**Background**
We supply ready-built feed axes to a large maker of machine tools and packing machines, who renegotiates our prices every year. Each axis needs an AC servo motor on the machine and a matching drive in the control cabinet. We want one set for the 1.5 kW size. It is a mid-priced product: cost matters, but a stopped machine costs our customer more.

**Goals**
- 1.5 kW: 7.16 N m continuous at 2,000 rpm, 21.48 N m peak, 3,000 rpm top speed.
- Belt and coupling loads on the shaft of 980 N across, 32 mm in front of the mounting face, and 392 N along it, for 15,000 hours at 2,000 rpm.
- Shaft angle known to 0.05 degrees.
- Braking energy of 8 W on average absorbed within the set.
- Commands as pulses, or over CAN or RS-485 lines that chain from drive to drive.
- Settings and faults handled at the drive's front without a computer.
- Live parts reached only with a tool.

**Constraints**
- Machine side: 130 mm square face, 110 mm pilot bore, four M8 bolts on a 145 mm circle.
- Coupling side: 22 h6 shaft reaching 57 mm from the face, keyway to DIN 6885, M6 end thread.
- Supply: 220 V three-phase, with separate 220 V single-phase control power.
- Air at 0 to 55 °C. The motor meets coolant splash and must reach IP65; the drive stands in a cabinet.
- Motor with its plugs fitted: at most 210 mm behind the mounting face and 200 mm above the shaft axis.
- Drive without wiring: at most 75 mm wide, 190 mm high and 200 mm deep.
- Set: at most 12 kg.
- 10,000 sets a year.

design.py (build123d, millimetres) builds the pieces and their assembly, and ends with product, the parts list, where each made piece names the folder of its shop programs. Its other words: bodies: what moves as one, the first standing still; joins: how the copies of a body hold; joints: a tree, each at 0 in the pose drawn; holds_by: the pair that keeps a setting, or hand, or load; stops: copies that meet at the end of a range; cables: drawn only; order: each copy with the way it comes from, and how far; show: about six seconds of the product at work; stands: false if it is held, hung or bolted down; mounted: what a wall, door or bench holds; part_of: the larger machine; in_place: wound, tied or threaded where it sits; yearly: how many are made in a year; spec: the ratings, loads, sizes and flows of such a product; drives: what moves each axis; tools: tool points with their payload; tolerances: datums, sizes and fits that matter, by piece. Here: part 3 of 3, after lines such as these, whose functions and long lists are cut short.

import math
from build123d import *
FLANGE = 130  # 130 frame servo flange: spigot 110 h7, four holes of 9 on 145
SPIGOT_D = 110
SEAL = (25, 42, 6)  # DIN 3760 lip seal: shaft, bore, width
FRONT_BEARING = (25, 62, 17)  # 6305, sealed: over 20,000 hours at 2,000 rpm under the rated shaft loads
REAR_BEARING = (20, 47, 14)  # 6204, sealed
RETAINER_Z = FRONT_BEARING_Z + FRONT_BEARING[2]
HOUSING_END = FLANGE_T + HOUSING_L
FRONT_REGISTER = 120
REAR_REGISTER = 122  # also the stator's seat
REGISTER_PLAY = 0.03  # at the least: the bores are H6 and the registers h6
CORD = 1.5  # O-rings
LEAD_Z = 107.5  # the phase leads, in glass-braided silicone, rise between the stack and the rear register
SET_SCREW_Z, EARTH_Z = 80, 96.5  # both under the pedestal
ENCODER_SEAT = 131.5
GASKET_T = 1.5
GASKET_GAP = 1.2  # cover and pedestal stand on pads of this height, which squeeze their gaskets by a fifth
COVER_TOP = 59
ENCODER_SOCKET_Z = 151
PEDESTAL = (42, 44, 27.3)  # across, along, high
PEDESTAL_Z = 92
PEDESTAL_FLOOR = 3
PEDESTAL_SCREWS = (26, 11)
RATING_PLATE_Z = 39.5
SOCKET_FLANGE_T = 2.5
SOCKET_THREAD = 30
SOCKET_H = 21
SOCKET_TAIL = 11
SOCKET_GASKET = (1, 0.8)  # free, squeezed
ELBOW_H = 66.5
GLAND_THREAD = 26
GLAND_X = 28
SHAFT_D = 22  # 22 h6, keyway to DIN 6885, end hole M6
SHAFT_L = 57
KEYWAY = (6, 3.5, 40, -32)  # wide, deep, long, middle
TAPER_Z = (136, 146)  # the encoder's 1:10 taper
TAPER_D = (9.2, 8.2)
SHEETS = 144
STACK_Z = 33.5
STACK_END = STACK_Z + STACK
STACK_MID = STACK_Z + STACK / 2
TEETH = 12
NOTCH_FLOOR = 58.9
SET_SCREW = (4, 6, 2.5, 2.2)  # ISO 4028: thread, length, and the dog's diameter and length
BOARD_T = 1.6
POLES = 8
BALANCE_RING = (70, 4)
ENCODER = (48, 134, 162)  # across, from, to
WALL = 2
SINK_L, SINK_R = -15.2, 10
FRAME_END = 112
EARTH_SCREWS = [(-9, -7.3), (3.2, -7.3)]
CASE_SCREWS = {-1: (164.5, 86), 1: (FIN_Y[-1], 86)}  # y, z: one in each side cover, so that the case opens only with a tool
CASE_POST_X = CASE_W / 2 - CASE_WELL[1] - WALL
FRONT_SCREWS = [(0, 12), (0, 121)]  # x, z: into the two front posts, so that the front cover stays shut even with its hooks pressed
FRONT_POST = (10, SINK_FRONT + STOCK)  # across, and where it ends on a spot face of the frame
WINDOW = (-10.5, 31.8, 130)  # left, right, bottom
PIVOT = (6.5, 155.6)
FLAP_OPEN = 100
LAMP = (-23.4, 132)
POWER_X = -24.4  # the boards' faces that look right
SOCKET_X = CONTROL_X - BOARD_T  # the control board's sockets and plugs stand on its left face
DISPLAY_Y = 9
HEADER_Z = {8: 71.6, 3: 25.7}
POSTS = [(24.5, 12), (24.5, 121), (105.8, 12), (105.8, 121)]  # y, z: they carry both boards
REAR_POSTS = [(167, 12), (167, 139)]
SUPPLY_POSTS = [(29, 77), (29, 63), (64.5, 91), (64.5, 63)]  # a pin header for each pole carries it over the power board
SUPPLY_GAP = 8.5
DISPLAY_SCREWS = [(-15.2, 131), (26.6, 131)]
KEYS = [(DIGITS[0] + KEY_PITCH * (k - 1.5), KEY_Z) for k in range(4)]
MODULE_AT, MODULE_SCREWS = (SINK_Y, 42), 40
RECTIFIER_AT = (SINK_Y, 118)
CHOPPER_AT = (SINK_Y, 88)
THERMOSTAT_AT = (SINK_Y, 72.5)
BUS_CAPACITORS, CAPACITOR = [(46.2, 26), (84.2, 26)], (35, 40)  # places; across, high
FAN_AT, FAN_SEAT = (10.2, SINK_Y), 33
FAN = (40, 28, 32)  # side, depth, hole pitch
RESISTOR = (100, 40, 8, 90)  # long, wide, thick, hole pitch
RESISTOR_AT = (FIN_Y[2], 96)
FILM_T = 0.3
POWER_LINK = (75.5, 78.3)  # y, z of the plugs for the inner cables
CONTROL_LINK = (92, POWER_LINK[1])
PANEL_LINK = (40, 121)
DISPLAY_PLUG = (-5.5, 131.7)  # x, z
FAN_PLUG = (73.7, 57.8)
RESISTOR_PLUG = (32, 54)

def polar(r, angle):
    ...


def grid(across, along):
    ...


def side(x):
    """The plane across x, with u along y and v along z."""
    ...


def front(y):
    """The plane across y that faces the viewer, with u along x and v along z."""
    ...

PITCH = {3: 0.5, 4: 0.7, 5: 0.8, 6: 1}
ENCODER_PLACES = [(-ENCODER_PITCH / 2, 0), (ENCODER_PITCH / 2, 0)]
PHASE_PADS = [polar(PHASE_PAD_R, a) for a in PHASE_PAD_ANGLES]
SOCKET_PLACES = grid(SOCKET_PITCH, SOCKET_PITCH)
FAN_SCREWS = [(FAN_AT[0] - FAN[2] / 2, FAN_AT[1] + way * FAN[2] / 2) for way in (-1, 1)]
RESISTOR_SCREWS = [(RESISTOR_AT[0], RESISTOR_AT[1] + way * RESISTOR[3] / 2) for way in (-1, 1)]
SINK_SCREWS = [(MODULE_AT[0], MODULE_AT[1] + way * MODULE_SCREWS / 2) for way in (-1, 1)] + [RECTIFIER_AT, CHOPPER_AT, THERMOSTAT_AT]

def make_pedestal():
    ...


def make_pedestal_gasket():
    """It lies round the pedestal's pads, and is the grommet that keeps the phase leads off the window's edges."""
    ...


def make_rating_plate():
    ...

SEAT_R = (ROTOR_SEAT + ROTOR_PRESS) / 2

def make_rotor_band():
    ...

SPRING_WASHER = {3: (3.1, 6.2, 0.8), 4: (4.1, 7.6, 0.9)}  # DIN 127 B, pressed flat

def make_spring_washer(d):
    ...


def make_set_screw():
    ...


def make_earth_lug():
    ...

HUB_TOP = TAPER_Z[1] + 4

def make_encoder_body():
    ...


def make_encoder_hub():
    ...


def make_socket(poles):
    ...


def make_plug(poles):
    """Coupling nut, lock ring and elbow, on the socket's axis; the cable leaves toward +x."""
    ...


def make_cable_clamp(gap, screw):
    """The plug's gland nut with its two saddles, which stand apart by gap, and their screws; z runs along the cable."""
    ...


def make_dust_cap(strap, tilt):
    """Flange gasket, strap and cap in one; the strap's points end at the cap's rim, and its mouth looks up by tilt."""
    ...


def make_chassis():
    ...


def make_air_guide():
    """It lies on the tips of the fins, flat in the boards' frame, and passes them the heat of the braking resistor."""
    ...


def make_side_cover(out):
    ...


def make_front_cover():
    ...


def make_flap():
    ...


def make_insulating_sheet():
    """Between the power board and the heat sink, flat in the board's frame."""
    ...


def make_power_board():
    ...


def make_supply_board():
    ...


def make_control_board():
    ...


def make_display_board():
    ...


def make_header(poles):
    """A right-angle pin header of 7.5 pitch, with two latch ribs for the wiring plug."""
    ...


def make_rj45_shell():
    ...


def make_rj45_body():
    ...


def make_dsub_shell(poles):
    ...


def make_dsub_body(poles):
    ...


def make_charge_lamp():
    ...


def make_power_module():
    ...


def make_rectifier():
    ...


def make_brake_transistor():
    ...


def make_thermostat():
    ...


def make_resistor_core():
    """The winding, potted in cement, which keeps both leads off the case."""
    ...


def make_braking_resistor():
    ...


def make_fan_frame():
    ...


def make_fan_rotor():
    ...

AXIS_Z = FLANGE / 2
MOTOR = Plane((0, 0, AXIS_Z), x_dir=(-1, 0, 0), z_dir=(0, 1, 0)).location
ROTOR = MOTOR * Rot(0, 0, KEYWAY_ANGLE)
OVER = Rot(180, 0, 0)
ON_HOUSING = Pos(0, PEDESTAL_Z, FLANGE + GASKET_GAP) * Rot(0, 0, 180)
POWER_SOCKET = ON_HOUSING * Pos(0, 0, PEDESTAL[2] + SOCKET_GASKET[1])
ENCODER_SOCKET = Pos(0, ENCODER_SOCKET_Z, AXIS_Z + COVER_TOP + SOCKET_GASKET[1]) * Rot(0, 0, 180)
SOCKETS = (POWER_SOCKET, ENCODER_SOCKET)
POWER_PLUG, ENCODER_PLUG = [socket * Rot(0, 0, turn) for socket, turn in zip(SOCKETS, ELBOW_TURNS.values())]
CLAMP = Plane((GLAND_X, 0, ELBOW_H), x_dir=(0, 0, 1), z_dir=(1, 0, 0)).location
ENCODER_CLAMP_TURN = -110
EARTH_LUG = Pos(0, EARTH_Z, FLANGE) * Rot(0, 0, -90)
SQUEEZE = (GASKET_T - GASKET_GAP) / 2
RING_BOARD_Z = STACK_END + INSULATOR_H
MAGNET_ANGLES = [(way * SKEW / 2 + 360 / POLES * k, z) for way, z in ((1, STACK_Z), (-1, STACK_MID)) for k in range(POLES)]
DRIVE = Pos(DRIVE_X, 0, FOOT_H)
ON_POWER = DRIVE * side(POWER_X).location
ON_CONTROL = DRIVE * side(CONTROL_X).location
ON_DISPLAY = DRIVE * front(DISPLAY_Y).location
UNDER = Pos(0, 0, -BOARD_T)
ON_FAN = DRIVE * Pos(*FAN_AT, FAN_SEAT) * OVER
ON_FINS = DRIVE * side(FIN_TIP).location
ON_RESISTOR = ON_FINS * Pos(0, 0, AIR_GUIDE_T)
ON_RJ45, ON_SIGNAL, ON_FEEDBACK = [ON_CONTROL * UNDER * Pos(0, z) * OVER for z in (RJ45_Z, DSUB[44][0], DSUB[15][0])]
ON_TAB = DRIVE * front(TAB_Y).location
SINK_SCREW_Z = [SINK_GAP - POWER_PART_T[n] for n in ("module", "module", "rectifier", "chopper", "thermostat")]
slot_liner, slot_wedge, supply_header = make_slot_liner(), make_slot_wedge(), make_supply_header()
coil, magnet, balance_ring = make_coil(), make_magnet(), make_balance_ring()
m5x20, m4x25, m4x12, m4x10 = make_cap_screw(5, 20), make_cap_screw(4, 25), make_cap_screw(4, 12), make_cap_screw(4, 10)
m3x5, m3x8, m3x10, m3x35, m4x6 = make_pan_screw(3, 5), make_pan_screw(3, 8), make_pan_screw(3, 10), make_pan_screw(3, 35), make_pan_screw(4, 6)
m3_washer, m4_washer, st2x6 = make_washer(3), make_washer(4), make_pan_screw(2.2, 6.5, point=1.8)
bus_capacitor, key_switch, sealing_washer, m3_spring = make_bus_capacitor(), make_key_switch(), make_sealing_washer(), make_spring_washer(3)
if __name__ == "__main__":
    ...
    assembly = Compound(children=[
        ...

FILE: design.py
        *[ROTOR * Rot(0, 0, a) * Pos(0, 0, z) * magnet for a, z in MAGNET_ANGLES],  # Magnet
        ROTOR * Pos(0, 0, STACK_Z) * make_rotor_band(),  # Rotor band-1
        *[ROTOR * Pos(0, 0, z) * OVER * balance_ring for z in (STACK_Z, STACK_END + BALANCE_RING[1])],  # Balance ring
        MOTOR * make_encoder_body(),  # Encoder body-1
        ROTOR * make_encoder_hub(),  # Encoder hub-1
        ROTOR * Pos(0, 0, HUB_TOP) * m4x10,  # Encoder hub screw, thread lock-1
        *[MOTOR * Pos(*at, ENCODER_SEAT + 0.5) * m3x5 for at in ENCODER_PLACES],  # Encoder screw, thread lock
        Pos(0, RATING_PLATE_Z, FLANGE) * make_rating_plate(),  # Rating plate-1
        ON_HOUSING * Pos(0, 0, SQUEEZE - GASKET_T) * make_pedestal_gasket(),  # Pedestal gasket-1
        ON_HOUSING * make_pedestal(),  # Pedestal-1
        *[ON_HOUSING * Pos(*at, PEDESTAL_FLOOR) * m3x8 for at in grid(*PEDESTAL_SCREWS)],  # Pedestal screw, thread lock
        EARTH_LUG * make_earth_lug(),  # Earth lug-1
        EARTH_LUG * Pos(0, 0, 0.8) * m4_washer,  # Lug washer-1
        EARTH_LUG * Pos(0, 0, 1.6) * make_spring_washer(4),  # Motor earth washer-1
        EARTH_LUG * Pos(0, 0, 1.6 + SPRING_WASHER[4][2]) * m4x6,  # Motor earth screw-1
        Pos(0, SET_SCREW_Z, AXIS_Z + NOTCH_FLOOR + SET_SCREW[1]) * make_set_screw(),  # Stator set screw, thread lock-1
        POWER_SOCKET * make_dust_cap([(29.2, -2.8), (34.6, -10.5), (38.6, -19.6)], 40),  # Power dust cap-1
        ENCODER_SOCKET * make_dust_cap([(23.4, -2), (27, -11), (35, -19), (38.5, -23.2)], 25),  # Encoder dust cap-1
        POWER_SOCKET * make_socket(4),  # Power socket-1
        ENCODER_SOCKET * make_socket(15),  # Encoder socket-1
        *[place * Pos(*at, SOCKET_FLANGE_T) * m3_washer for place in SOCKETS for at in SOCKET_PLACES],  # Socket washer
        *[place * Pos(*at, SOCKET_FLANGE_T + 0.5) * m3x8 for place in SOCKETS for at in SOCKET_PLACES],  # Socket screw, thread lock
        POWER_PLUG * make_plug(4),  # Power plug-1
        ENCODER_PLUG * make_plug(15),  # Encoder plug-1
        POWER_PLUG * CLAMP * make_cable_clamp(gap=1.2, screw=12),  # Cable clamp-1
        ENCODER_PLUG * CLAMP * Rot(0, 0, ENCODER_CLAMP_TURN) * make_cable_clamp(gap=9.2, screw=20),  # Encoder cable clamp-1
        DRIVE * make_chassis(),  # Heat sink chassis-1
        DRIVE * make_side_cover(-1),  # Left cover-1
        DRIVE * make_side_cover(1),  # Right cover-1
        *[DRIVE * Plane((out * (CASE_POST_X + WALL), y, z), z_dir=(out, 0, 0)).location * m3x8 for out, (y, z) in CASE_SCREWS.items()],  # Case screw
        DRIVE * make_front_cover(),  # Front cover-1
        *[DRIVE * front(FRONT_POST[1] - WALL).location * Pos(*at) * m3x8 for at in FRONT_SCREWS],  # Front screw
        DRIVE * make_flap(),  # Window flap-1
        DRIVE * side(SINK_L - FILM_T).location * make_insulating_sheet(),  # Insulating sheet-1
        ON_POWER * UNDER * make_power_board(),  # Power board-1
        *[ON_POWER * Pos(*at) * supply_header for at in SUPPLY_POSTS],  # Supply header
        ON_POWER * Pos(0, 0, SUPPLY_GAP) * make_supply_board(),  # Supply board-1
        ON_POWER * Pos(0, HEADER_Z[8]) * make_header(8),  # Mains header-1
        ON_POWER * Pos(0, HEADER_Z[3]) * make_header(3),  # Motor header-1
        ON_POWER * Pos(0, LAMP[1]) * make_charge_lamp(),  # Charge lamp-1
        *[ON_POWER * Pos(*at) * bus_capacitor for at in BUS_CAPACITORS],  # Bus capacitor
        ON_POWER * Pos(*MODULE_AT) * make_power_module(),  # Power module-1
        ON_POWER * Pos(*RECTIFIER_AT) * make_rectifier(),  # Rectifier-1
        ON_POWER * Pos(*CHOPPER_AT) * make_brake_transistor(),  # Brake transistor-1
        ON_POWER * Pos(*THERMOSTAT_AT) * make_thermostat(),  # Thermostat-1
        *[ON_POWER * Pos(*at, z) * OVER * m3_spring for at, z in zip(SINK_SCREWS, SINK_SCREW_Z)],  # Module washer
        *[ON_POWER * Pos(*at, z - SPRING_WASHER[3][2]) * OVER * m3x10 for at, z in zip(SINK_SCREWS, SINK_SCREW_Z)],  # Module screw
        *[place * m3x8 for place in [ON_POWER * UNDER * Pos(*at) * OVER for at in POSTS + REAR_POSTS] + [ON_CONTROL * Pos(*at) for at in POSTS]],  # Board screw
        ON_CONTROL * UNDER * make_control_board(),  # Control board-1
        ON_RJ45 * make_rj45_shell(),  # RJ45 shield-1
        ON_RJ45 * make_rj45_body(),  # RJ45 jack-1
        ON_SIGNAL * make_dsub_shell(44),  # Signal socket shell-1
        ON_SIGNAL * make_dsub_body(44),  # Signal socket-1
        ON_FEEDBACK * make_dsub_shell(15),  # Feedback socket shell-1
        ON_FEEDBACK * make_dsub_body(15),  # Feedback socket-1
        ON_DISPLAY * UNDER * make_display_board(),  # Display board-1
        *[ON_DISPLAY * Pos(*at) * key_switch for at in KEYS],  # Key switch
        *[ON_DISPLAY * UNDER * Pos(*at) * OVER * st2x6 for at in DISPLAY_SCREWS],  # Display screw
        ON_FINS * make_air_guide(),  # Air guide-1
        ON_RESISTOR * Pos(*RESISTOR_AT) * make_braking_resistor(),  # Resistor case-1
        ON_RESISTOR * Pos(*RESISTOR_AT) * make_resistor_core(),  # Braking resistor-1
        *[ON_RESISTOR * Pos(*at, 1.5) * m3_spring for at in RESISTOR_SCREWS],  # Resistor washer
        *[ON_RESISTOR * Pos(*at, 1.5 + SPRING_WASHER[3][2]) * m3x10 for at in RESISTOR_SCREWS],  # Resistor screw
        ON_FAN * make_fan_frame(),  # Fan frame-1
        ON_FAN * make_fan_rotor(),  # Fan rotor-1
        *[DRIVE * Pos(*at, FAN_SEAT - FAN[1]) * OVER * m3x35 for at in FAN_SCREWS],  # Fan screw, thread lock
        *[ON_TAB * Pos(*at) * m4_washer for at in EARTH_SCREWS],  # Earth washer
        *[ON_TAB * Pos(*at, 0.8) * m4x6 for at in EARTH_SCREWS],  # Earth screw
    ])


# ------------------------------------------------------------------ the product
def at(place, x, y, z):
    return [round(v, 4) for v in (place * Pos(x, y, z)).position]


def way(place, x, y, z):
    return [round(v, 8) for v in ((place * Pos(x, y, z)).position - place.position).normalized()]


def copies(name, last, first=1):
    return [f"{name}-{k}" for k in range(first, last + 1)]


def put(names, toward=None, travel=30):
    step = {"put": [n if n[0] == "@" or n[-1].isdigit() else n + "-1" for n in ([names] if isinstance(names, str) else names)]}
    return {**step, "from": toward, "travel": travel} if toward else step


def made(folder, material, finish, **more):
    return {"folder": folder, "material": material, "finish": finish, **more}


def bought(name, material, finish, grams, **more):
    return {"bought": name, "material": material, "finish": finish, "grams": grams, **more}


def plated(name):
    return {"bought": name, "finish": "nickel"}


def locked(name):
    return name + ", thread lock"


def spring_washer(d, grams):
    return bought("spring lock washer M{}, DIN 127 B, {} x {} x {}".format(d, *SPRING_WASHER[d]), "spring steel", "zinc steel", grams)

def fit(radius, z, size, **more):
    """A round face of a piece of the motor, by a point on its underside."""
    return {"at": [0, -radius, z], "size": size, **more}


def thread(male, d, pitch, start, end):
    return {"male": male, "d": d, "pitch": pitch, "from": start, "to": end}


def cable(d, finish, place, *points):
    return {"d": d, "finish": finish, "through": [["frame", at(place, *p), way(place, *heading)] for p, heading in points]}


def plug_threads():
    return [thread(False, SOCKET_THREAD, 1.5, [0, 0, 11.2], [0, 0, SOCKET_H]), thread(True, GLAND_THREAD, 1.5, [GLAND_X + 8, 0, ELBOW_H], [GLAND_X - 1, 0, ELBOW_H])]


FORE, AFT, UP, DOWN = [0, -1, 0], [0, 1, 0], [0, 0, 1], [0, 0, -1]
LEFT, RIGHT = [-1, 0, 0], [1, 0, 0]
STATOR_SHEETS, ROTOR_SHEETS, MAGNETS = copies("Stator lamination", SHEETS), copies("Rotor lamination", SHEETS), copies("Magnet", 2 * POLES)
BEIGE, BLACK = "#d4c3a2 plastic", "#161616 paint"
ENCODER_NAME = "optical incremental encoder 48 mm, 2500 lines, A B Z and 8-pole U V W, line driver, 5 V 150 mA, 1:10 taper hub"
FRONT_BEARING_NAME = "deep groove ball bearing 6305-2RS C3, 25 x 62 x 17"
FAN_NAME = "axial fan 40 x 40 x 28 with brushless motor, 24 V 0.25 A, 13000 rpm, 40 m3/h, 250 Pa"
RESISTOR_NAME = "aluminium-cased braking resistor 50 ohm 50 W, with thermal fuse"
SOCKET_THREADS = [thread(True, SOCKET_THREAD, 1.5, [0, 0, SOCKET_H], [0, 0, 10])]
GLAND_THREADS = [thread(False, GLAND_THREAD, 1.5, [0, 0, 0], [0, 0, 8.5])]
SUPPLY_HEADERS = copies("Supply header", len(SUPPLY_POSTS))
POWER_PARTS = ["Mains header-1", "Motor header-1", "Charge lamp-1", *copies("Bus capacitor", 2), "Power module-1", "Rectifier-1", "Brake transistor-1", "Thermostat-1", *SUPPLY_HEADERS]
CONTROL_PARTS = [("RJ45 jack", "RJ45 shield"), ("Signal socket", "Signal socket shell"), ("Feedback socket", "Feedback socket shell")]
PIN_Z = PEDESTAL[2] + SOCKET_GASKET[1] - SOCKET_TAIL
PLUG_H = {"link": 9.1, "display": 3.6, "panel": 6, "fan": 6, "resistor": 10.9}  # tops of the sockets on the boards
RIBBON_CORES = [POWER_LINK[1] + 1.27 * (k - 9.5) for k in range(20)]
WINDOW_Y, PAD_Y = PEDESTAL_Z - LEAD_Z, PEDESTAL_Z - RING_BOARD_Z
K5 = [0, 0.011]  # both bearing seats of the shaft are k5, which starts at +0.002

product = {
    "name": "AC servo motor, 130 mm 1.5 kW, with servo drive",
    "yearly": 10000,
    "pieces": {
        "Housing": made("housing", "aluminium 6063-T6", "#4a4a44 paint"),
        "Front shield": made("front_shield", "aluminium A380", "aluminium", inside=BLACK),  # painted black, then turned bright; its rim stays black
        "Rear shield": made("rear_shield", "aluminium A380", "#2c2c2a paint"),
        "Encoder cover": made("encoder_cover", "aluminium A380", BLACK),
        "Pedestal": made("pedestal", "aluminium A380", BLACK),
        "Cover gasket": made("cover_gasket", "rubber NBR", "black rubber"),
        "Pedestal gasket": made("pedestal_gasket", "rubber NBR", "black rubber"),
        "Rating plate": made("rating_plate", "aluminium 1050-H14", "aluminium"),
        "Bearing retainer": made("bearing_retainer", "mild steel S235", "zinc steel"),
        "Shaft": made("shaft", "steel C45", "bright steel"),
        "Stator lamination": made("stator_lamination", "electrical steel M400-50A", "grey steel"),
        "Rotor lamination": made("rotor_lamination", "electrical steel M400-50A", "grey steel"),
        "Tooth insulator": made("tooth_insulator", "PA6-GF30 V0", "#e8e0c8 plastic"),
        "Slot wedge": made("slot_wedge", "PBT-GF30", "#c8b890 plastic"),
        "Balance ring": made("balance_ring", "aluminium 5052-H32", "aluminium"),
        "Connection board": made("connection_board", "FR4", "green"),
        "Coil": bought("enamelled copper winding wire 1.12 mm, class F, 33 turns", "copper", "copper", 56),
        "Slot liner": bought("aramid insulating paper 0.25 mm, class H, from a roll 77 wide", "aramid paper", "#e6dcc0 plastic", 0.9),  # cut and folded as it goes in
        "Magnet": bought("NdFeB arc magnet N38SH 36 x 22 x 7, crowned, nickel plated", "NdFeB", "nickel", 33),
        "Rotor band": bought("glass fibre banding tape, epoxy impregnated", "glass fibre", "#d8cf9c plastic", 15),
        "Rotor key": bought("parallel key DIN6885 A 10 x 8 x 70, steel C45", "steel C45", "bright steel", 42),
        "Front bearing outer ring": bought(FRONT_BEARING_NAME, "bearing steel", "bright steel", 165),
        "Front bearing inner ring": bought(FRONT_BEARING_NAME, "bearing steel", "bright steel", 65),
        "Rear bearing outer ring": {"bought": "BEARING 6204"}, "Rear bearing inner ring": {"bought": "BEARING 6204"},
        "Shaft seal": bought("rotary shaft seal 25 x 42 x 6, type AS, nbr", "rubber", "black rubber", 11),
        "Wave washer": bought("wave spring washer for bearing 6204, 46.6 x 39.2 x 0.6, 3.3 high when free, 90 N at 2.2", "spring steel", "bright steel", 2.3, flexible=True),
        "Circlip": bought("shaft circlip DIN 471 25 x 1.2, groove 23.9 x 1.3", "spring steel", "blackened spring steel", 1.8, flexible=True),
        "Front O-ring": {"bought": f"ORING {FRONT_REGISTER}x{CORD}"}, "Rear O-ring": {"bought": f"ORING {REAR_REGISTER}x{CORD}"},
        "Encoder body": bought(ENCODER_NAME, "aluminium", "black plastic", 90),
        "Encoder hub": bought(ENCODER_NAME, "stainless steel", "bright steel", 12),
        "Power socket": bought("flange socket YD28J4Z, 4 pins, 500 V 25 A", "aluminium", BLACK, 38, threads=SOCKET_THREADS),
        "Encoder socket": bought("flange socket YD28J15Z, 15 pins, 250 V 5 A", "aluminium", BLACK, 38, threads=SOCKET_THREADS),
        "Power plug": bought("elbow plug YD28K4TSJ, 4 contacts, 500 V 25 A", "aluminium", BLACK, 95, threads=plug_threads()),
        "Encoder plug": bought("elbow plug YD28K15TSJ, 15 contacts, 250 V 5 A", "aluminium", BLACK, 95, threads=plug_threads()),
        "Cable clamp": bought("YD28 gland nut with saddle clamp", "aluminium", BLACK, 35, threads=GLAND_THREADS),
        "Encoder cable clamp": bought("YD28 gland nut with saddle clamp and long screws", "aluminium", BLACK, 36, threads=GLAND_THREADS),
        "Power dust cap": bought("YD28 dust cap with strap and flange gasket", "rubber", "black rubber", 7),
        "Encoder dust cap": bought("YD28 dust cap with strap and flange gasket, for the 15-pin socket", "rubber", "black rubber", 7),
        "Earth lug": bought("bare ring terminal 1.5 mm2, M4", "copper, tinned", "tin", 0.7),
        "Sealing washer": bought("bonded seal M4, 4.5 x 7 x 1, steel ring with nitrile lip", "steel", "zinc steel", 0.2),
        locked("Shield screw"): plated("ISO4762 M5x20"), locked("Retainer screw"): plated("ISO4762 M4x25"),
        locked("Cover screw"): plated("ISO4762 M4x12"), locked("Encoder hub screw"): plated("ISO4762 M4x10"),
        locked("Encoder screw"): plated("ISO7045 M3x5"), locked("Pedestal screw"): plated("ISO7045 M3x8"),
        locked("Socket screw"): plated("ISO7045 M3x8"),
        locked("Stator set screw"): bought("set screw with dog point, DIN 915 M4 x 6", "steel", "blackened steel", 0.35, threads=[thread(True, SET_SCREW[0], PITCH[4], [0, 0, SET_SCREW[3] - SET_SCREW[1]], [0, 0, 0])]),
        "Socket washer": plated("ISO7089 M3"), "Motor earth screw": plated("ISO7045 M4x6"), "Lug washer": plated("ISO7089 M4"), "Motor earth washer": spring_washer(4, 0.2),
        "Heat sink chassis": made("chassis", "aluminium A380", "#96968f aluminium"),
        "Left cover": made("left_cover", "PC-ABS V0", BEIGE),
        "Right cover": made("right_cover", "PC-ABS V0", BEIGE),
        "Front cover": made("front_cover", "PC-ABS V0", BEIGE),
        "Window flap": made("window_flap", "PC", "#0e1016 plastic", flexible=True),
        "Insulating sheet": made("insulating_sheet", "PET", "white plastic"),
        "Air guide": made("air_guide", "aluminium 5052-H32", "aluminium"),
        "Power board": made("power_board", "FR4", "green"),
        "Supply board": made("supply_board", "FR4", "green"),
        "Supply header": bought("stacking pin header 2 x 3, 2.54 mm pitch, 8.5 between boards, 250 V 3 A", "PBT", "black plastic", 0.7),
        "Control board": made("control_board", "FR4", "green"),
        "Display board": made("display_board", "FR4", "green"),
        "Key switch": bought("tactile switch TL3305C, 4.5 x 4.5, 7 high, 12 V 50 mA", "PA6", "black plastic", 0.2),
        "Mains header": bought("pin header 8-way, 7.5 mm pitch, right angle, latching, 630 V 20 A", "PA6", "#d8d5bc plastic", 9),
        "Motor header": bought("pin header 3-way, 7.5 mm pitch, right angle, latching, 630 V 20 A", "PA6", "#d8d5bc plastic", 4),
        "Charge lamp": bought("LED 3 mm red in a right-angle holder, 2 V 2 mA", "epoxy", "#300806 plastic", 0.3),
        "Bus capacitor": bought("snap-in electrolytic capacitor 680 uF 400 V, 35 x 40, 105 C, long life", "aluminium", "#20242c plastic", 56),
        "Power module": bought("IGBT power module STGIPS30C60-H, SDIP-25L, 600 V 30 A, all inputs active high", "epoxy on ceramic", "black plastic", 13),
        "Rectifier": bought("three-phase bridge rectifier GUO40-08NO1, 800 V 40 A", "epoxy", "black plastic", 9),
        "Brake transistor": bought("IGBT STGF15H60DF, TO-220FP, 600 V 15 A", "epoxy", "black plastic", 2),
        "Thermostat": bought("bimetal thermostat 67F095, TO-220 with isolated tab, closes at 95 C, 48 V 0.5 A", "PPS", "black plastic", 2),
        "RJ45 jack": bought("double RJ45 jack 8P8C, shielded, right angle", "PBT", "black plastic", 5),
        "RJ45 shield": bought("double RJ45 jack 8P8C, shielded, right angle", "brass", "nickel", 3),
        "Signal socket": bought("D-sub socket 44-way high density, right angle, with jack posts", "PBT", "black plastic", 10),
        "Signal socket shell": bought("D-sub socket 44-way high density, right angle, with jack posts", "steel", "nickel", 5),
        "Feedback socket": bought("D-sub socket 15-way high density, right angle, with jack posts", "PBT", "black plastic", 5),
        "Feedback socket shell": bought("D-sub socket 15-way high density, right angle, with jack posts", "steel", "nickel", 3),
        "Resistor case": bought(RESISTOR_NAME, "aluminium", "#b8a060 aluminium", 44),
        "Braking resistor": bought(RESISTOR_NAME, "ceramic", "#e6e2d6 plastic", 38),
        "Fan frame": bought(FAN_NAME, "pbt, glass-filled", "black plastic", 33),
        "Fan rotor": bought(FAN_NAME, "pbt, glass-filled, on a steel ring magnet", "dark grey plastic", 17),
        "Module screw": plated("ISO7045 M3x10"), "Board screw": plated("ISO7045 M3x8"), "Resistor screw": plated("ISO7045 M3x10"), "Case screw": plated("ISO7045 M3x8"), "Front screw": plated("ISO7045 M3x8"),
        "Module washer": spring_washer(3, 0.1), "Resistor washer": spring_washer(3, 0.1),
        locked("Fan screw"): plated("ISO7045 M3x35"), "Display screw": {"bought": "TAPPING 2.2x6.5"},
        "Earth screw": plated("ISO7045 M4x6"), "Earth washer": plated("ISO7089 M4"),
    },
    "bodies": {
        "frame": ["Housing-1", "Heat sink chassis-1"],
        "rotor": ["Shaft-1", "Circlip-1", "Rotor key-1", *ROTOR_SHEETS, *MAGNETS, "Rotor band-1", *copies("Balance ring", 2),
                  "Front bearing inner ring-1", "Rear bearing inner ring-1", "Encoder hub-1", locked("Encoder hub screw") + "-1"],
        "flap": ["Window flap-1"],
        "fan": ["Fan rotor-1"],
    },
    "joins": [
        # both stacks are bonded by the sheets' baking varnish, and the wound stator is dipped
        *[[a, b, "glue"] for stack in (STATOR_SHEETS, ROTOR_SHEETS) for a, b in zip(stack, stack[1:])],
        *[[sheet, "Housing-1", "press"] for sheet in STATOR_SHEETS],  # shrunk in and bonded, with the housing at 150 C
        # retaining compound takes the play out of the rotor's seat and key, and holds the balance rings when they are warm
        *[[sheet, "Shaft-1", "glue"] for sheet in ROTOR_SHEETS],
        ["Balance ring-1", ROTOR_SHEETS[0], "glue"], ["Balance ring-2", ROTOR_SHEETS[-1], "glue"],
        *[[name, STATOR_SHEETS[0 if k < TEETH else -1], "glue"] for k, name in enumerate(copies("Tooth insulator", 2 * TEETH))],
        *[[f"Coil-{k}", f"Tooth insulator-{k + end}", "glue"] for k in range(1, TEETH + 1) for end in (0, TEETH)],
        *[[name, STATOR_SHEETS[SHEETS // 2], "glue"] for name in copies("Slot liner", TEETH)],
        *[[f"Slot wedge-{k}", f"Slot liner-{k}", "glue"] for k in range(1, TEETH + 1)],
        *[[name, "Connection board-1", "solder"] for name in copies("Coil", TEETH)],
        *[[name, ROTOR_SHEETS[SHEETS // 4 + SHEETS // 2 * (k // POLES)], "glue"] for k, name in enumerate(MAGNETS)],  # to all sheets of its row
        *[["Rotor band-1", name, "glue"] for name in MAGNETS],
        *[[name, "Shaft-1", "press"] for name in (*copies("Balance ring", 2), "Front bearing inner ring-1", "Rear bearing inner ring-1")],
        ["Shaft seal-1", "Front shield-1", "press"],
        ["Rating plate-1", "Housing-1", "glue"],
        ["Insulating sheet-1", "Heat sink chassis-1", "glue"],
        *[[name, "Power board-1", "solder"] for name in POWER_PARTS],  # a bead of silicone steadies each capacitor
        *[["Supply board-1", name, "solder"] for name in SUPPLY_HEADERS],
        *[[name + "-1", "Control board-1", "solder"] for name, _ in CONTROL_PARTS],
        *[[name, "Display board-1", "solder"] for name in copies("Key switch", len(KEYS))],
        *[[cover, "Heat sink chassis-1", "snap"] for cover in ("Left cover-1", "Right cover-1")],
        *[["Front cover-1", cover, "snap"] for cover in ("Left cover-1", "Right cover-1")],
    ],
    "joints": [
        {"name": "shaft", "type": "hinge", "on": "frame", "moves": "rotor", "at": at(MOTOR, 0, 0, STACK_MID), "axis": AFT},
        {"name": "flap", "type": "hinge", "on": "frame", "moves": "flap", "at": at(DRIVE, (WINDOW[0] + WINDOW[1]) / 2, *PIVOT), "axis": LEFT, "range": [0, FLAP_OPEN], "holds_by": ["Window flap-1", "Front cover-1"]},
        {"name": "fan", "type": "hinge", "on": "frame", "moves": "fan", "at": at(ON_FAN, 0, 0, 0), "axis": UP},
    ],
    "stops": [{"joint": "flap", "at": angle, "between": ["Window flap-1", "Front cover-1"]} for angle in (0, FLAP_OPEN)],
    "drives": [
        {"joint": "shaft", "by": [STATOR_SHEETS[SHEETS // 2], "Rotor band-1"], "rated": 7.16, "peak": 21.48, "speed": 18000, "brake": False},
        {"joint": "fan", "by": ["Fan frame-1", "Fan rotor-1"], "rated": 0.002, "peak": 0.004, "speed": 78000, "brake": False},
    ],
    # Supply rails
    #   220 V three-phase, 8 A, on L1 to L3 -> three 15 A ceramic fuses -> rectifier -> 310 V bus, 1,360 uF; charging resistor and 35 A relay in the minus rail
    #   220 V on L1C and L2C -> fuse -> flyback on the supply board, 24 V 0.7 A (fan, relay and the converters; 0.55 A in all)
    #   24 V -> 5 V 2 A (encoder, receivers) -> 3.3 V (control); 24 V -> isolated 15 V 67 mA on the bus's minus (gate drive, chopper)
    # Loads
    #   motor, 7.5 A, 22.5 A at peak (32 A at its crest): power module -> U, V, W header; power socket -> three leads of 1.5 mm2 -> connection board -> coils
    #   the module trips at 40 A, and the thermostat on the heat sink at 95 C; either pulls the processor's break input
    #   heat sink: 20 m3/h pass 410 cm2 of shut channels at 5.7 m/s and take 1.35 W/K, the frame 0.3; in air of 55 C the 42 W of rated load give 81 C, and 87 C with 10 W of braking
    #   earth: pin 1 of the power socket -> screw in the housing; the drive's two screws -> chassis -> shields of the signal sockets
    #   encoder, 5 V 0.15 A: six line receivers and 5 V on the 15-way socket; encoder socket -> shielded lead of 14 cores -> encoder
    #   braking resistor: brake transistor, with B2 linked to B3 -> two leads of 1 mm2
    #   fan, 24 V 0.25 A: transistor on the power board -> twin lead; display and keys: control board -> four-core lead
    #   gate signals, currents, bus voltage and 5 V: power board -> 20-way flat cable -> control board
    #   stop: the machine's button opens the contactor ahead of L1 to L3, and the enable input, which cuts all six gate signals without the processor
    "cables": [
        *[cable(2.4, colour, ON_HOUSING, ((x, PAD_Y, y - AXIS_Z - GASKET_GAP), (0, 1, 0)), ((x, WINDOW_Y, -4.6), UP), ((x, WINDOW_Y, 1), UP), ((*pin, PIN_Z), (0, 1, 1)))
          for colour, (x, y), pin in zip(("red plastic", "blue plastic", "black plastic"), PHASE_PADS, ((6, 0), (0, -6), (-6, 0)))],
        {"d": 2.4, "finish": "green plastic", "through": [["frame", at(EARTH_LUG, 10.5, 0, 1.9), way(EARTH_LUG, 1, 0, 0)], ["frame", at(ON_HOUSING, 0, 6, PIN_Z), way(ON_HOUSING, 0, -1, 0.3)]]},
        # the lead is plugged into the encoder before the cover goes on; half a turn round the encoder lets its other end reach out of the socket's hole for soldering
        cable(6, "black plastic", MOTOR, *[((x, y, ENCODER_SOCKET_Z), (*heading, 0)) for x, y, heading in (
            (6, -ENCODER[0] / 2 - 4, (1, 0)), (32, 0, (0, 1)), (13, 30, (-1, 0.9)), (0, COVER_TOP + SOCKET_GASKET[1] - SOCKET_TAIL, (-0.3, 1)))]),
        # the flat cable and the display's lead have a loop each: they are plugged with the control board, or the front cover, still in the hand
        *[cable(1, "grey plastic", DRIVE, ((POWER_X + PLUG_H["link"], POWER_LINK[0], z), RIGHT), ((-7, 86, z), AFT), ((-2, 100, z), RIGHT), ((2.5, 89, z), FORE), ((6.5, 77, z), RIGHT),
                ((10.5, 85, z), AFT), ((SOCKET_X - PLUG_H["link"], CONTROL_LINK[0], z), RIGHT)) for z in RIBBON_CORES],
        *[cable(0.8, colour, DRIVE, ((DISPLAY_PLUG[0] - d, DISPLAY_Y + BOARD_T + PLUG_H["display"], DISPLAY_PLUG[1]), AFT), ((10, 50, 133 + d), AFT), ((14, 88 + d, 122), DOWN),
                ((14, 60, 111 - d), FORE), ((SOCKET_X - PLUG_H["panel"], PANEL_LINK[0] + 1.6 * d, PANEL_LINK[1]), RIGHT))
          for colour, d in zip(("white plastic", "yellow plastic", "red plastic", "black plastic"), [1.25 * (k - 1.5) for k in range(4)])],
        *[cable(1.1, colour, DRIVE, ((22, FAN_AT[1] - FAN[0] / 2, FAN_SEAT - 7 + d), FORE), ((19, FRAME_END + d, 42), (0, -0.3, 1)), ((10, 96, 55 + d), (-1, -1, 0)),
                ((POWER_X + PLUG_H["fan"], FAN_PLUG[0] + d, FAN_PLUG[1]), LEFT)) for colour, d in (("red plastic", 1), ("black plastic", -1))],
        *[cable(2.2, "white plastic", DRIVE, ((23.2, RESISTOR_AT[0] - 12 + dy / 2, RESISTOR_AT[1] + RESISTOR[3] / 2 - 6), UP), ((23.2, FRAME_END, 146 + dy / 2), FORE), ((4, 70, 146 + dy / 2), FORE),
                ((4, 38 - dy, 118), DOWN), ((13, RESISTOR_PLUG[0] - dy, 92), DOWN), ((13, RESISTOR_PLUG[0] - dy, 68), DOWN),
                ((POWER_X + PLUG_H["resistor"], RESISTOR_PLUG[0] - dy, RESISTOR_PLUG[1]), LEFT)) for dy in (-4, 4)],
    ],
    "order": [
        {"group": "power board", "steps": [put("Power board"), put(POWER_PARTS, RIGHT, 10), put("Supply board", RIGHT, 35)]},
        {"group": "control board", "steps": [put("Control board"), *[put(list(pair), LEFT, 10) for pair in CONTROL_PARTS]]},
        {"group": "display", "steps": [put("Display board"), put(copies("Key switch", len(KEYS)), FORE, 10)]},
        {"group": "front", "steps": [put("Front cover"), put("@display", AFT), put(copies("Display screw", 2), AFT), put("Window flap", FORE, 15)]},
        put("Heat sink chassis"), put(["Fan frame", "Fan rotor"], DOWN, 35), put(copies(locked("Fan screw"), 2), DOWN, 40), put("Air guide", RIGHT),
        put(["Resistor case", "Braking resistor"], RIGHT), put(copies("Resistor washer", 2), RIGHT), put(copies("Resistor screw", 2), RIGHT), put("Insulating sheet", LEFT),
        put("@power board", LEFT, 55), put(copies("Board screw", 6), LEFT), put(copies("Module washer", 5), LEFT), put(copies("Module screw", 5), LEFT),
        put("@control board", RIGHT), put(copies("Board screw", 10, 7), RIGHT),
        put("Left cover", LEFT), put("Right cover", RIGHT, 45), put("Case screw-1", LEFT), put("Case screw-2", RIGHT), put("@front", FORE, 45), put(copies("Front screw", 2), FORE),
        put(copies("Earth washer", 2), FORE), put(copies("Earth screw", 2), FORE),
        {"group": "stator", "steps": [
            put(STATOR_SHEETS[0]), *[put(name, AFT, 3) for name in STATOR_SHEETS[1:]],
            put(copies("Slot liner", TEETH), AFT, 80), put(copies("Tooth insulator", TEETH), FORE, 10), put(copies("Tooth insulator", 2 * TEETH, TEETH + 1), AFT, 10),
            {"put": copies("Coil", TEETH), "in_place": "wound"}, put(copies("Slot wedge", TEETH), AFT, 90), put("Connection board", AFT, 6)]},
        {"group": "rotor", "steps": [
            put("Shaft"), put("Balance ring-1", AFT, 120), put("Rotor key", way(ROTOR, 1, 0, 0), 10),
            *[put(name, AFT, 115) for name in ROTOR_SHEETS], put("Balance ring-2", AFT, 45),
            *[put(name, way(ROTOR, *polar(1, a), 0), 10) for name, (a, _) in zip(MAGNETS, MAGNET_ANGLES)],
            {"put": ["Rotor band-1"], "in_place": "wound"}, put("Bearing retainer", FORE, 85),
            put(["Front bearing inner ring", "Front bearing outer ring"], FORE, 80), put("Circlip", FORE, 65),
            put(["Rear bearing inner ring", "Rear bearing outer ring"], AFT, 40)]},
        {"group": "front end", "steps": [
            put("Front shield"), put("Front O-ring", AFT, 10), put("@rotor", AFT, 85),
            put(copies("Sealing washer", 3), FORE), put(copies(locked("Retainer screw"), 3), FORE), put("Shaft seal", FORE, 65)]},
        {"group": "rear end", "steps": [put("Rear shield"), put("Wave washer", FORE, 25), put("Rear O-ring", FORE, 10)]},
        put("Housing", UP), put("@stator", AFT, 100), put(locked("Stator set screw"), UP),
        put("Earth lug", UP), put("Lug washer", UP), put("Motor earth washer", UP), put("Motor earth screw", UP),
        put("@front end", FORE, 140), put(copies(locked("Shield screw"), 4), FORE),
        put("@rear end", AFT, 40), put(copies(locked("Shield screw"), 8, 5), AFT),
        put(["Encoder body", "Encoder hub"], AFT, 20), put(locked("Encoder hub screw"), AFT), put(copies(locked("Encoder screw"), 2), AFT, 35),
        put("Cover gasket", AFT, 40), put("Encoder cover", AFT, 40), put(copies(locked("Cover screw"), 4), AFT, 55),
        put("Pedestal gasket", UP), put("Pedestal", UP), put(copies(locked("Pedestal screw"), 4), UP, 35),
        put("Encoder dust cap", UP, 90), put("Power dust cap", UP, 60), put(["Power socket", "Encoder socket"], UP),
        put(copies("Socket washer", 8), UP), put(copies(locked("Socket screw"), 8), UP),
        put(["Power plug", "Encoder plug"], UP), put("Cable clamp", way(POWER_PLUG, 1, 0, 0), 15), put("Encoder cable clamp", way(ENCODER_PLUG, 1, 0, 0), 15),
        put("Rating plate", UP, 5),
    ],
    "show": [
        {"move": {"flap": 90}, "seconds": 0.8}, {"move": {"shaft": 90, "fan": 720}, "seconds": 0.6}, {"move": {"shaft": -90, "fan": 1440}, "seconds": 0.8},
        {"move": {"shaft": 1080, "fan": 5040}, "seconds": 3, "steady": True}, {"move": {"flap": 0}, "seconds": 0.8},
    ],
    "tolerances": {
        "Shaft": {"general": "ISO 2768-mK", "datums": [[0, -14, RETAINER_Z], [0, -SEAL[0] / 2, 12]],
                  "features": [fit(SHAFT_D / 2, KEYWAY[3], "h6", ra=0.8), fit(SEAL[0] / 2, 12, K5, ra=0.4), fit(SEAT_R, STACK_MID, "js6"), fit(REAR_BEARING[0] / 2, 119, K5, ra=0.4),
                               fit(TAPER_D[0] / 2, TAPER_Z[0] - 1.5, "js6", ra=0.4)]},
        "Front shield": {"general": "ISO 2768-mK", "datums": [[0, -60, 0], [0, -SPIGOT_D / 2, -2]],
                         "features": [fit(SPIGOT_D / 2, -2, "h7"), fit(FRONT_BEARING[1] / 2, 12, "H6", ra=0.8), fit((FRONT_REGISTER - REGISTER_PLAY) / 2, 16, "h6")]},
        "Rear shield": {"general": "ISO 2768-mK", "datums": [[0, -62.5, HOUSING_END], [0, (REGISTER_PLAY - REAR_REGISTER) / 2, 112.5]],
                        "features": [fit((REAR_REGISTER - REGISTER_PLAY) / 2, 112.5, "h6"), fit(REAR_BEARING[1] / 2, 119, "H6", ra=0.8)]},
        "Housing": {"general": "ISO 2768-mK", "datums": [[0, -63.5, HOUSING_END], [0, -REAR_REGISTER / 2, STACK_MID]],
                    "features": [fit(REAR_REGISTER / 2, STACK_MID, "H6"), fit(FRONT_REGISTER / 2, 25, "H6")]},
    },
    "tools": [{"on": "Shaft-1", "at": at(MOTOR, 0, 0, -SHAFT_L), "payload_kg": 0}],
    "stands": False,
    "mounted": ["Front shield-1", "Heat sink chassis-1"],
    "part_of": "machine tool",
    "spec": {
        "grams": 10900,
        "volts": 220, "watts": 1750, "rpm": 3000, "celsius": [0, 55], "ambient": 55,
        "mates": [["Front shield-1", "PCD 145"]],
        "loads": [{"on": "Shaft-1", "newtons": 980, "way": DOWN, "at": at(MOTOR, 0, 0, KEYWAY[3])}, {"on": "Shaft-1", "newtons": 392, "way": AFT, "at": at(MOTOR, 0, 0, -SHAFT_L)}],
    },
}
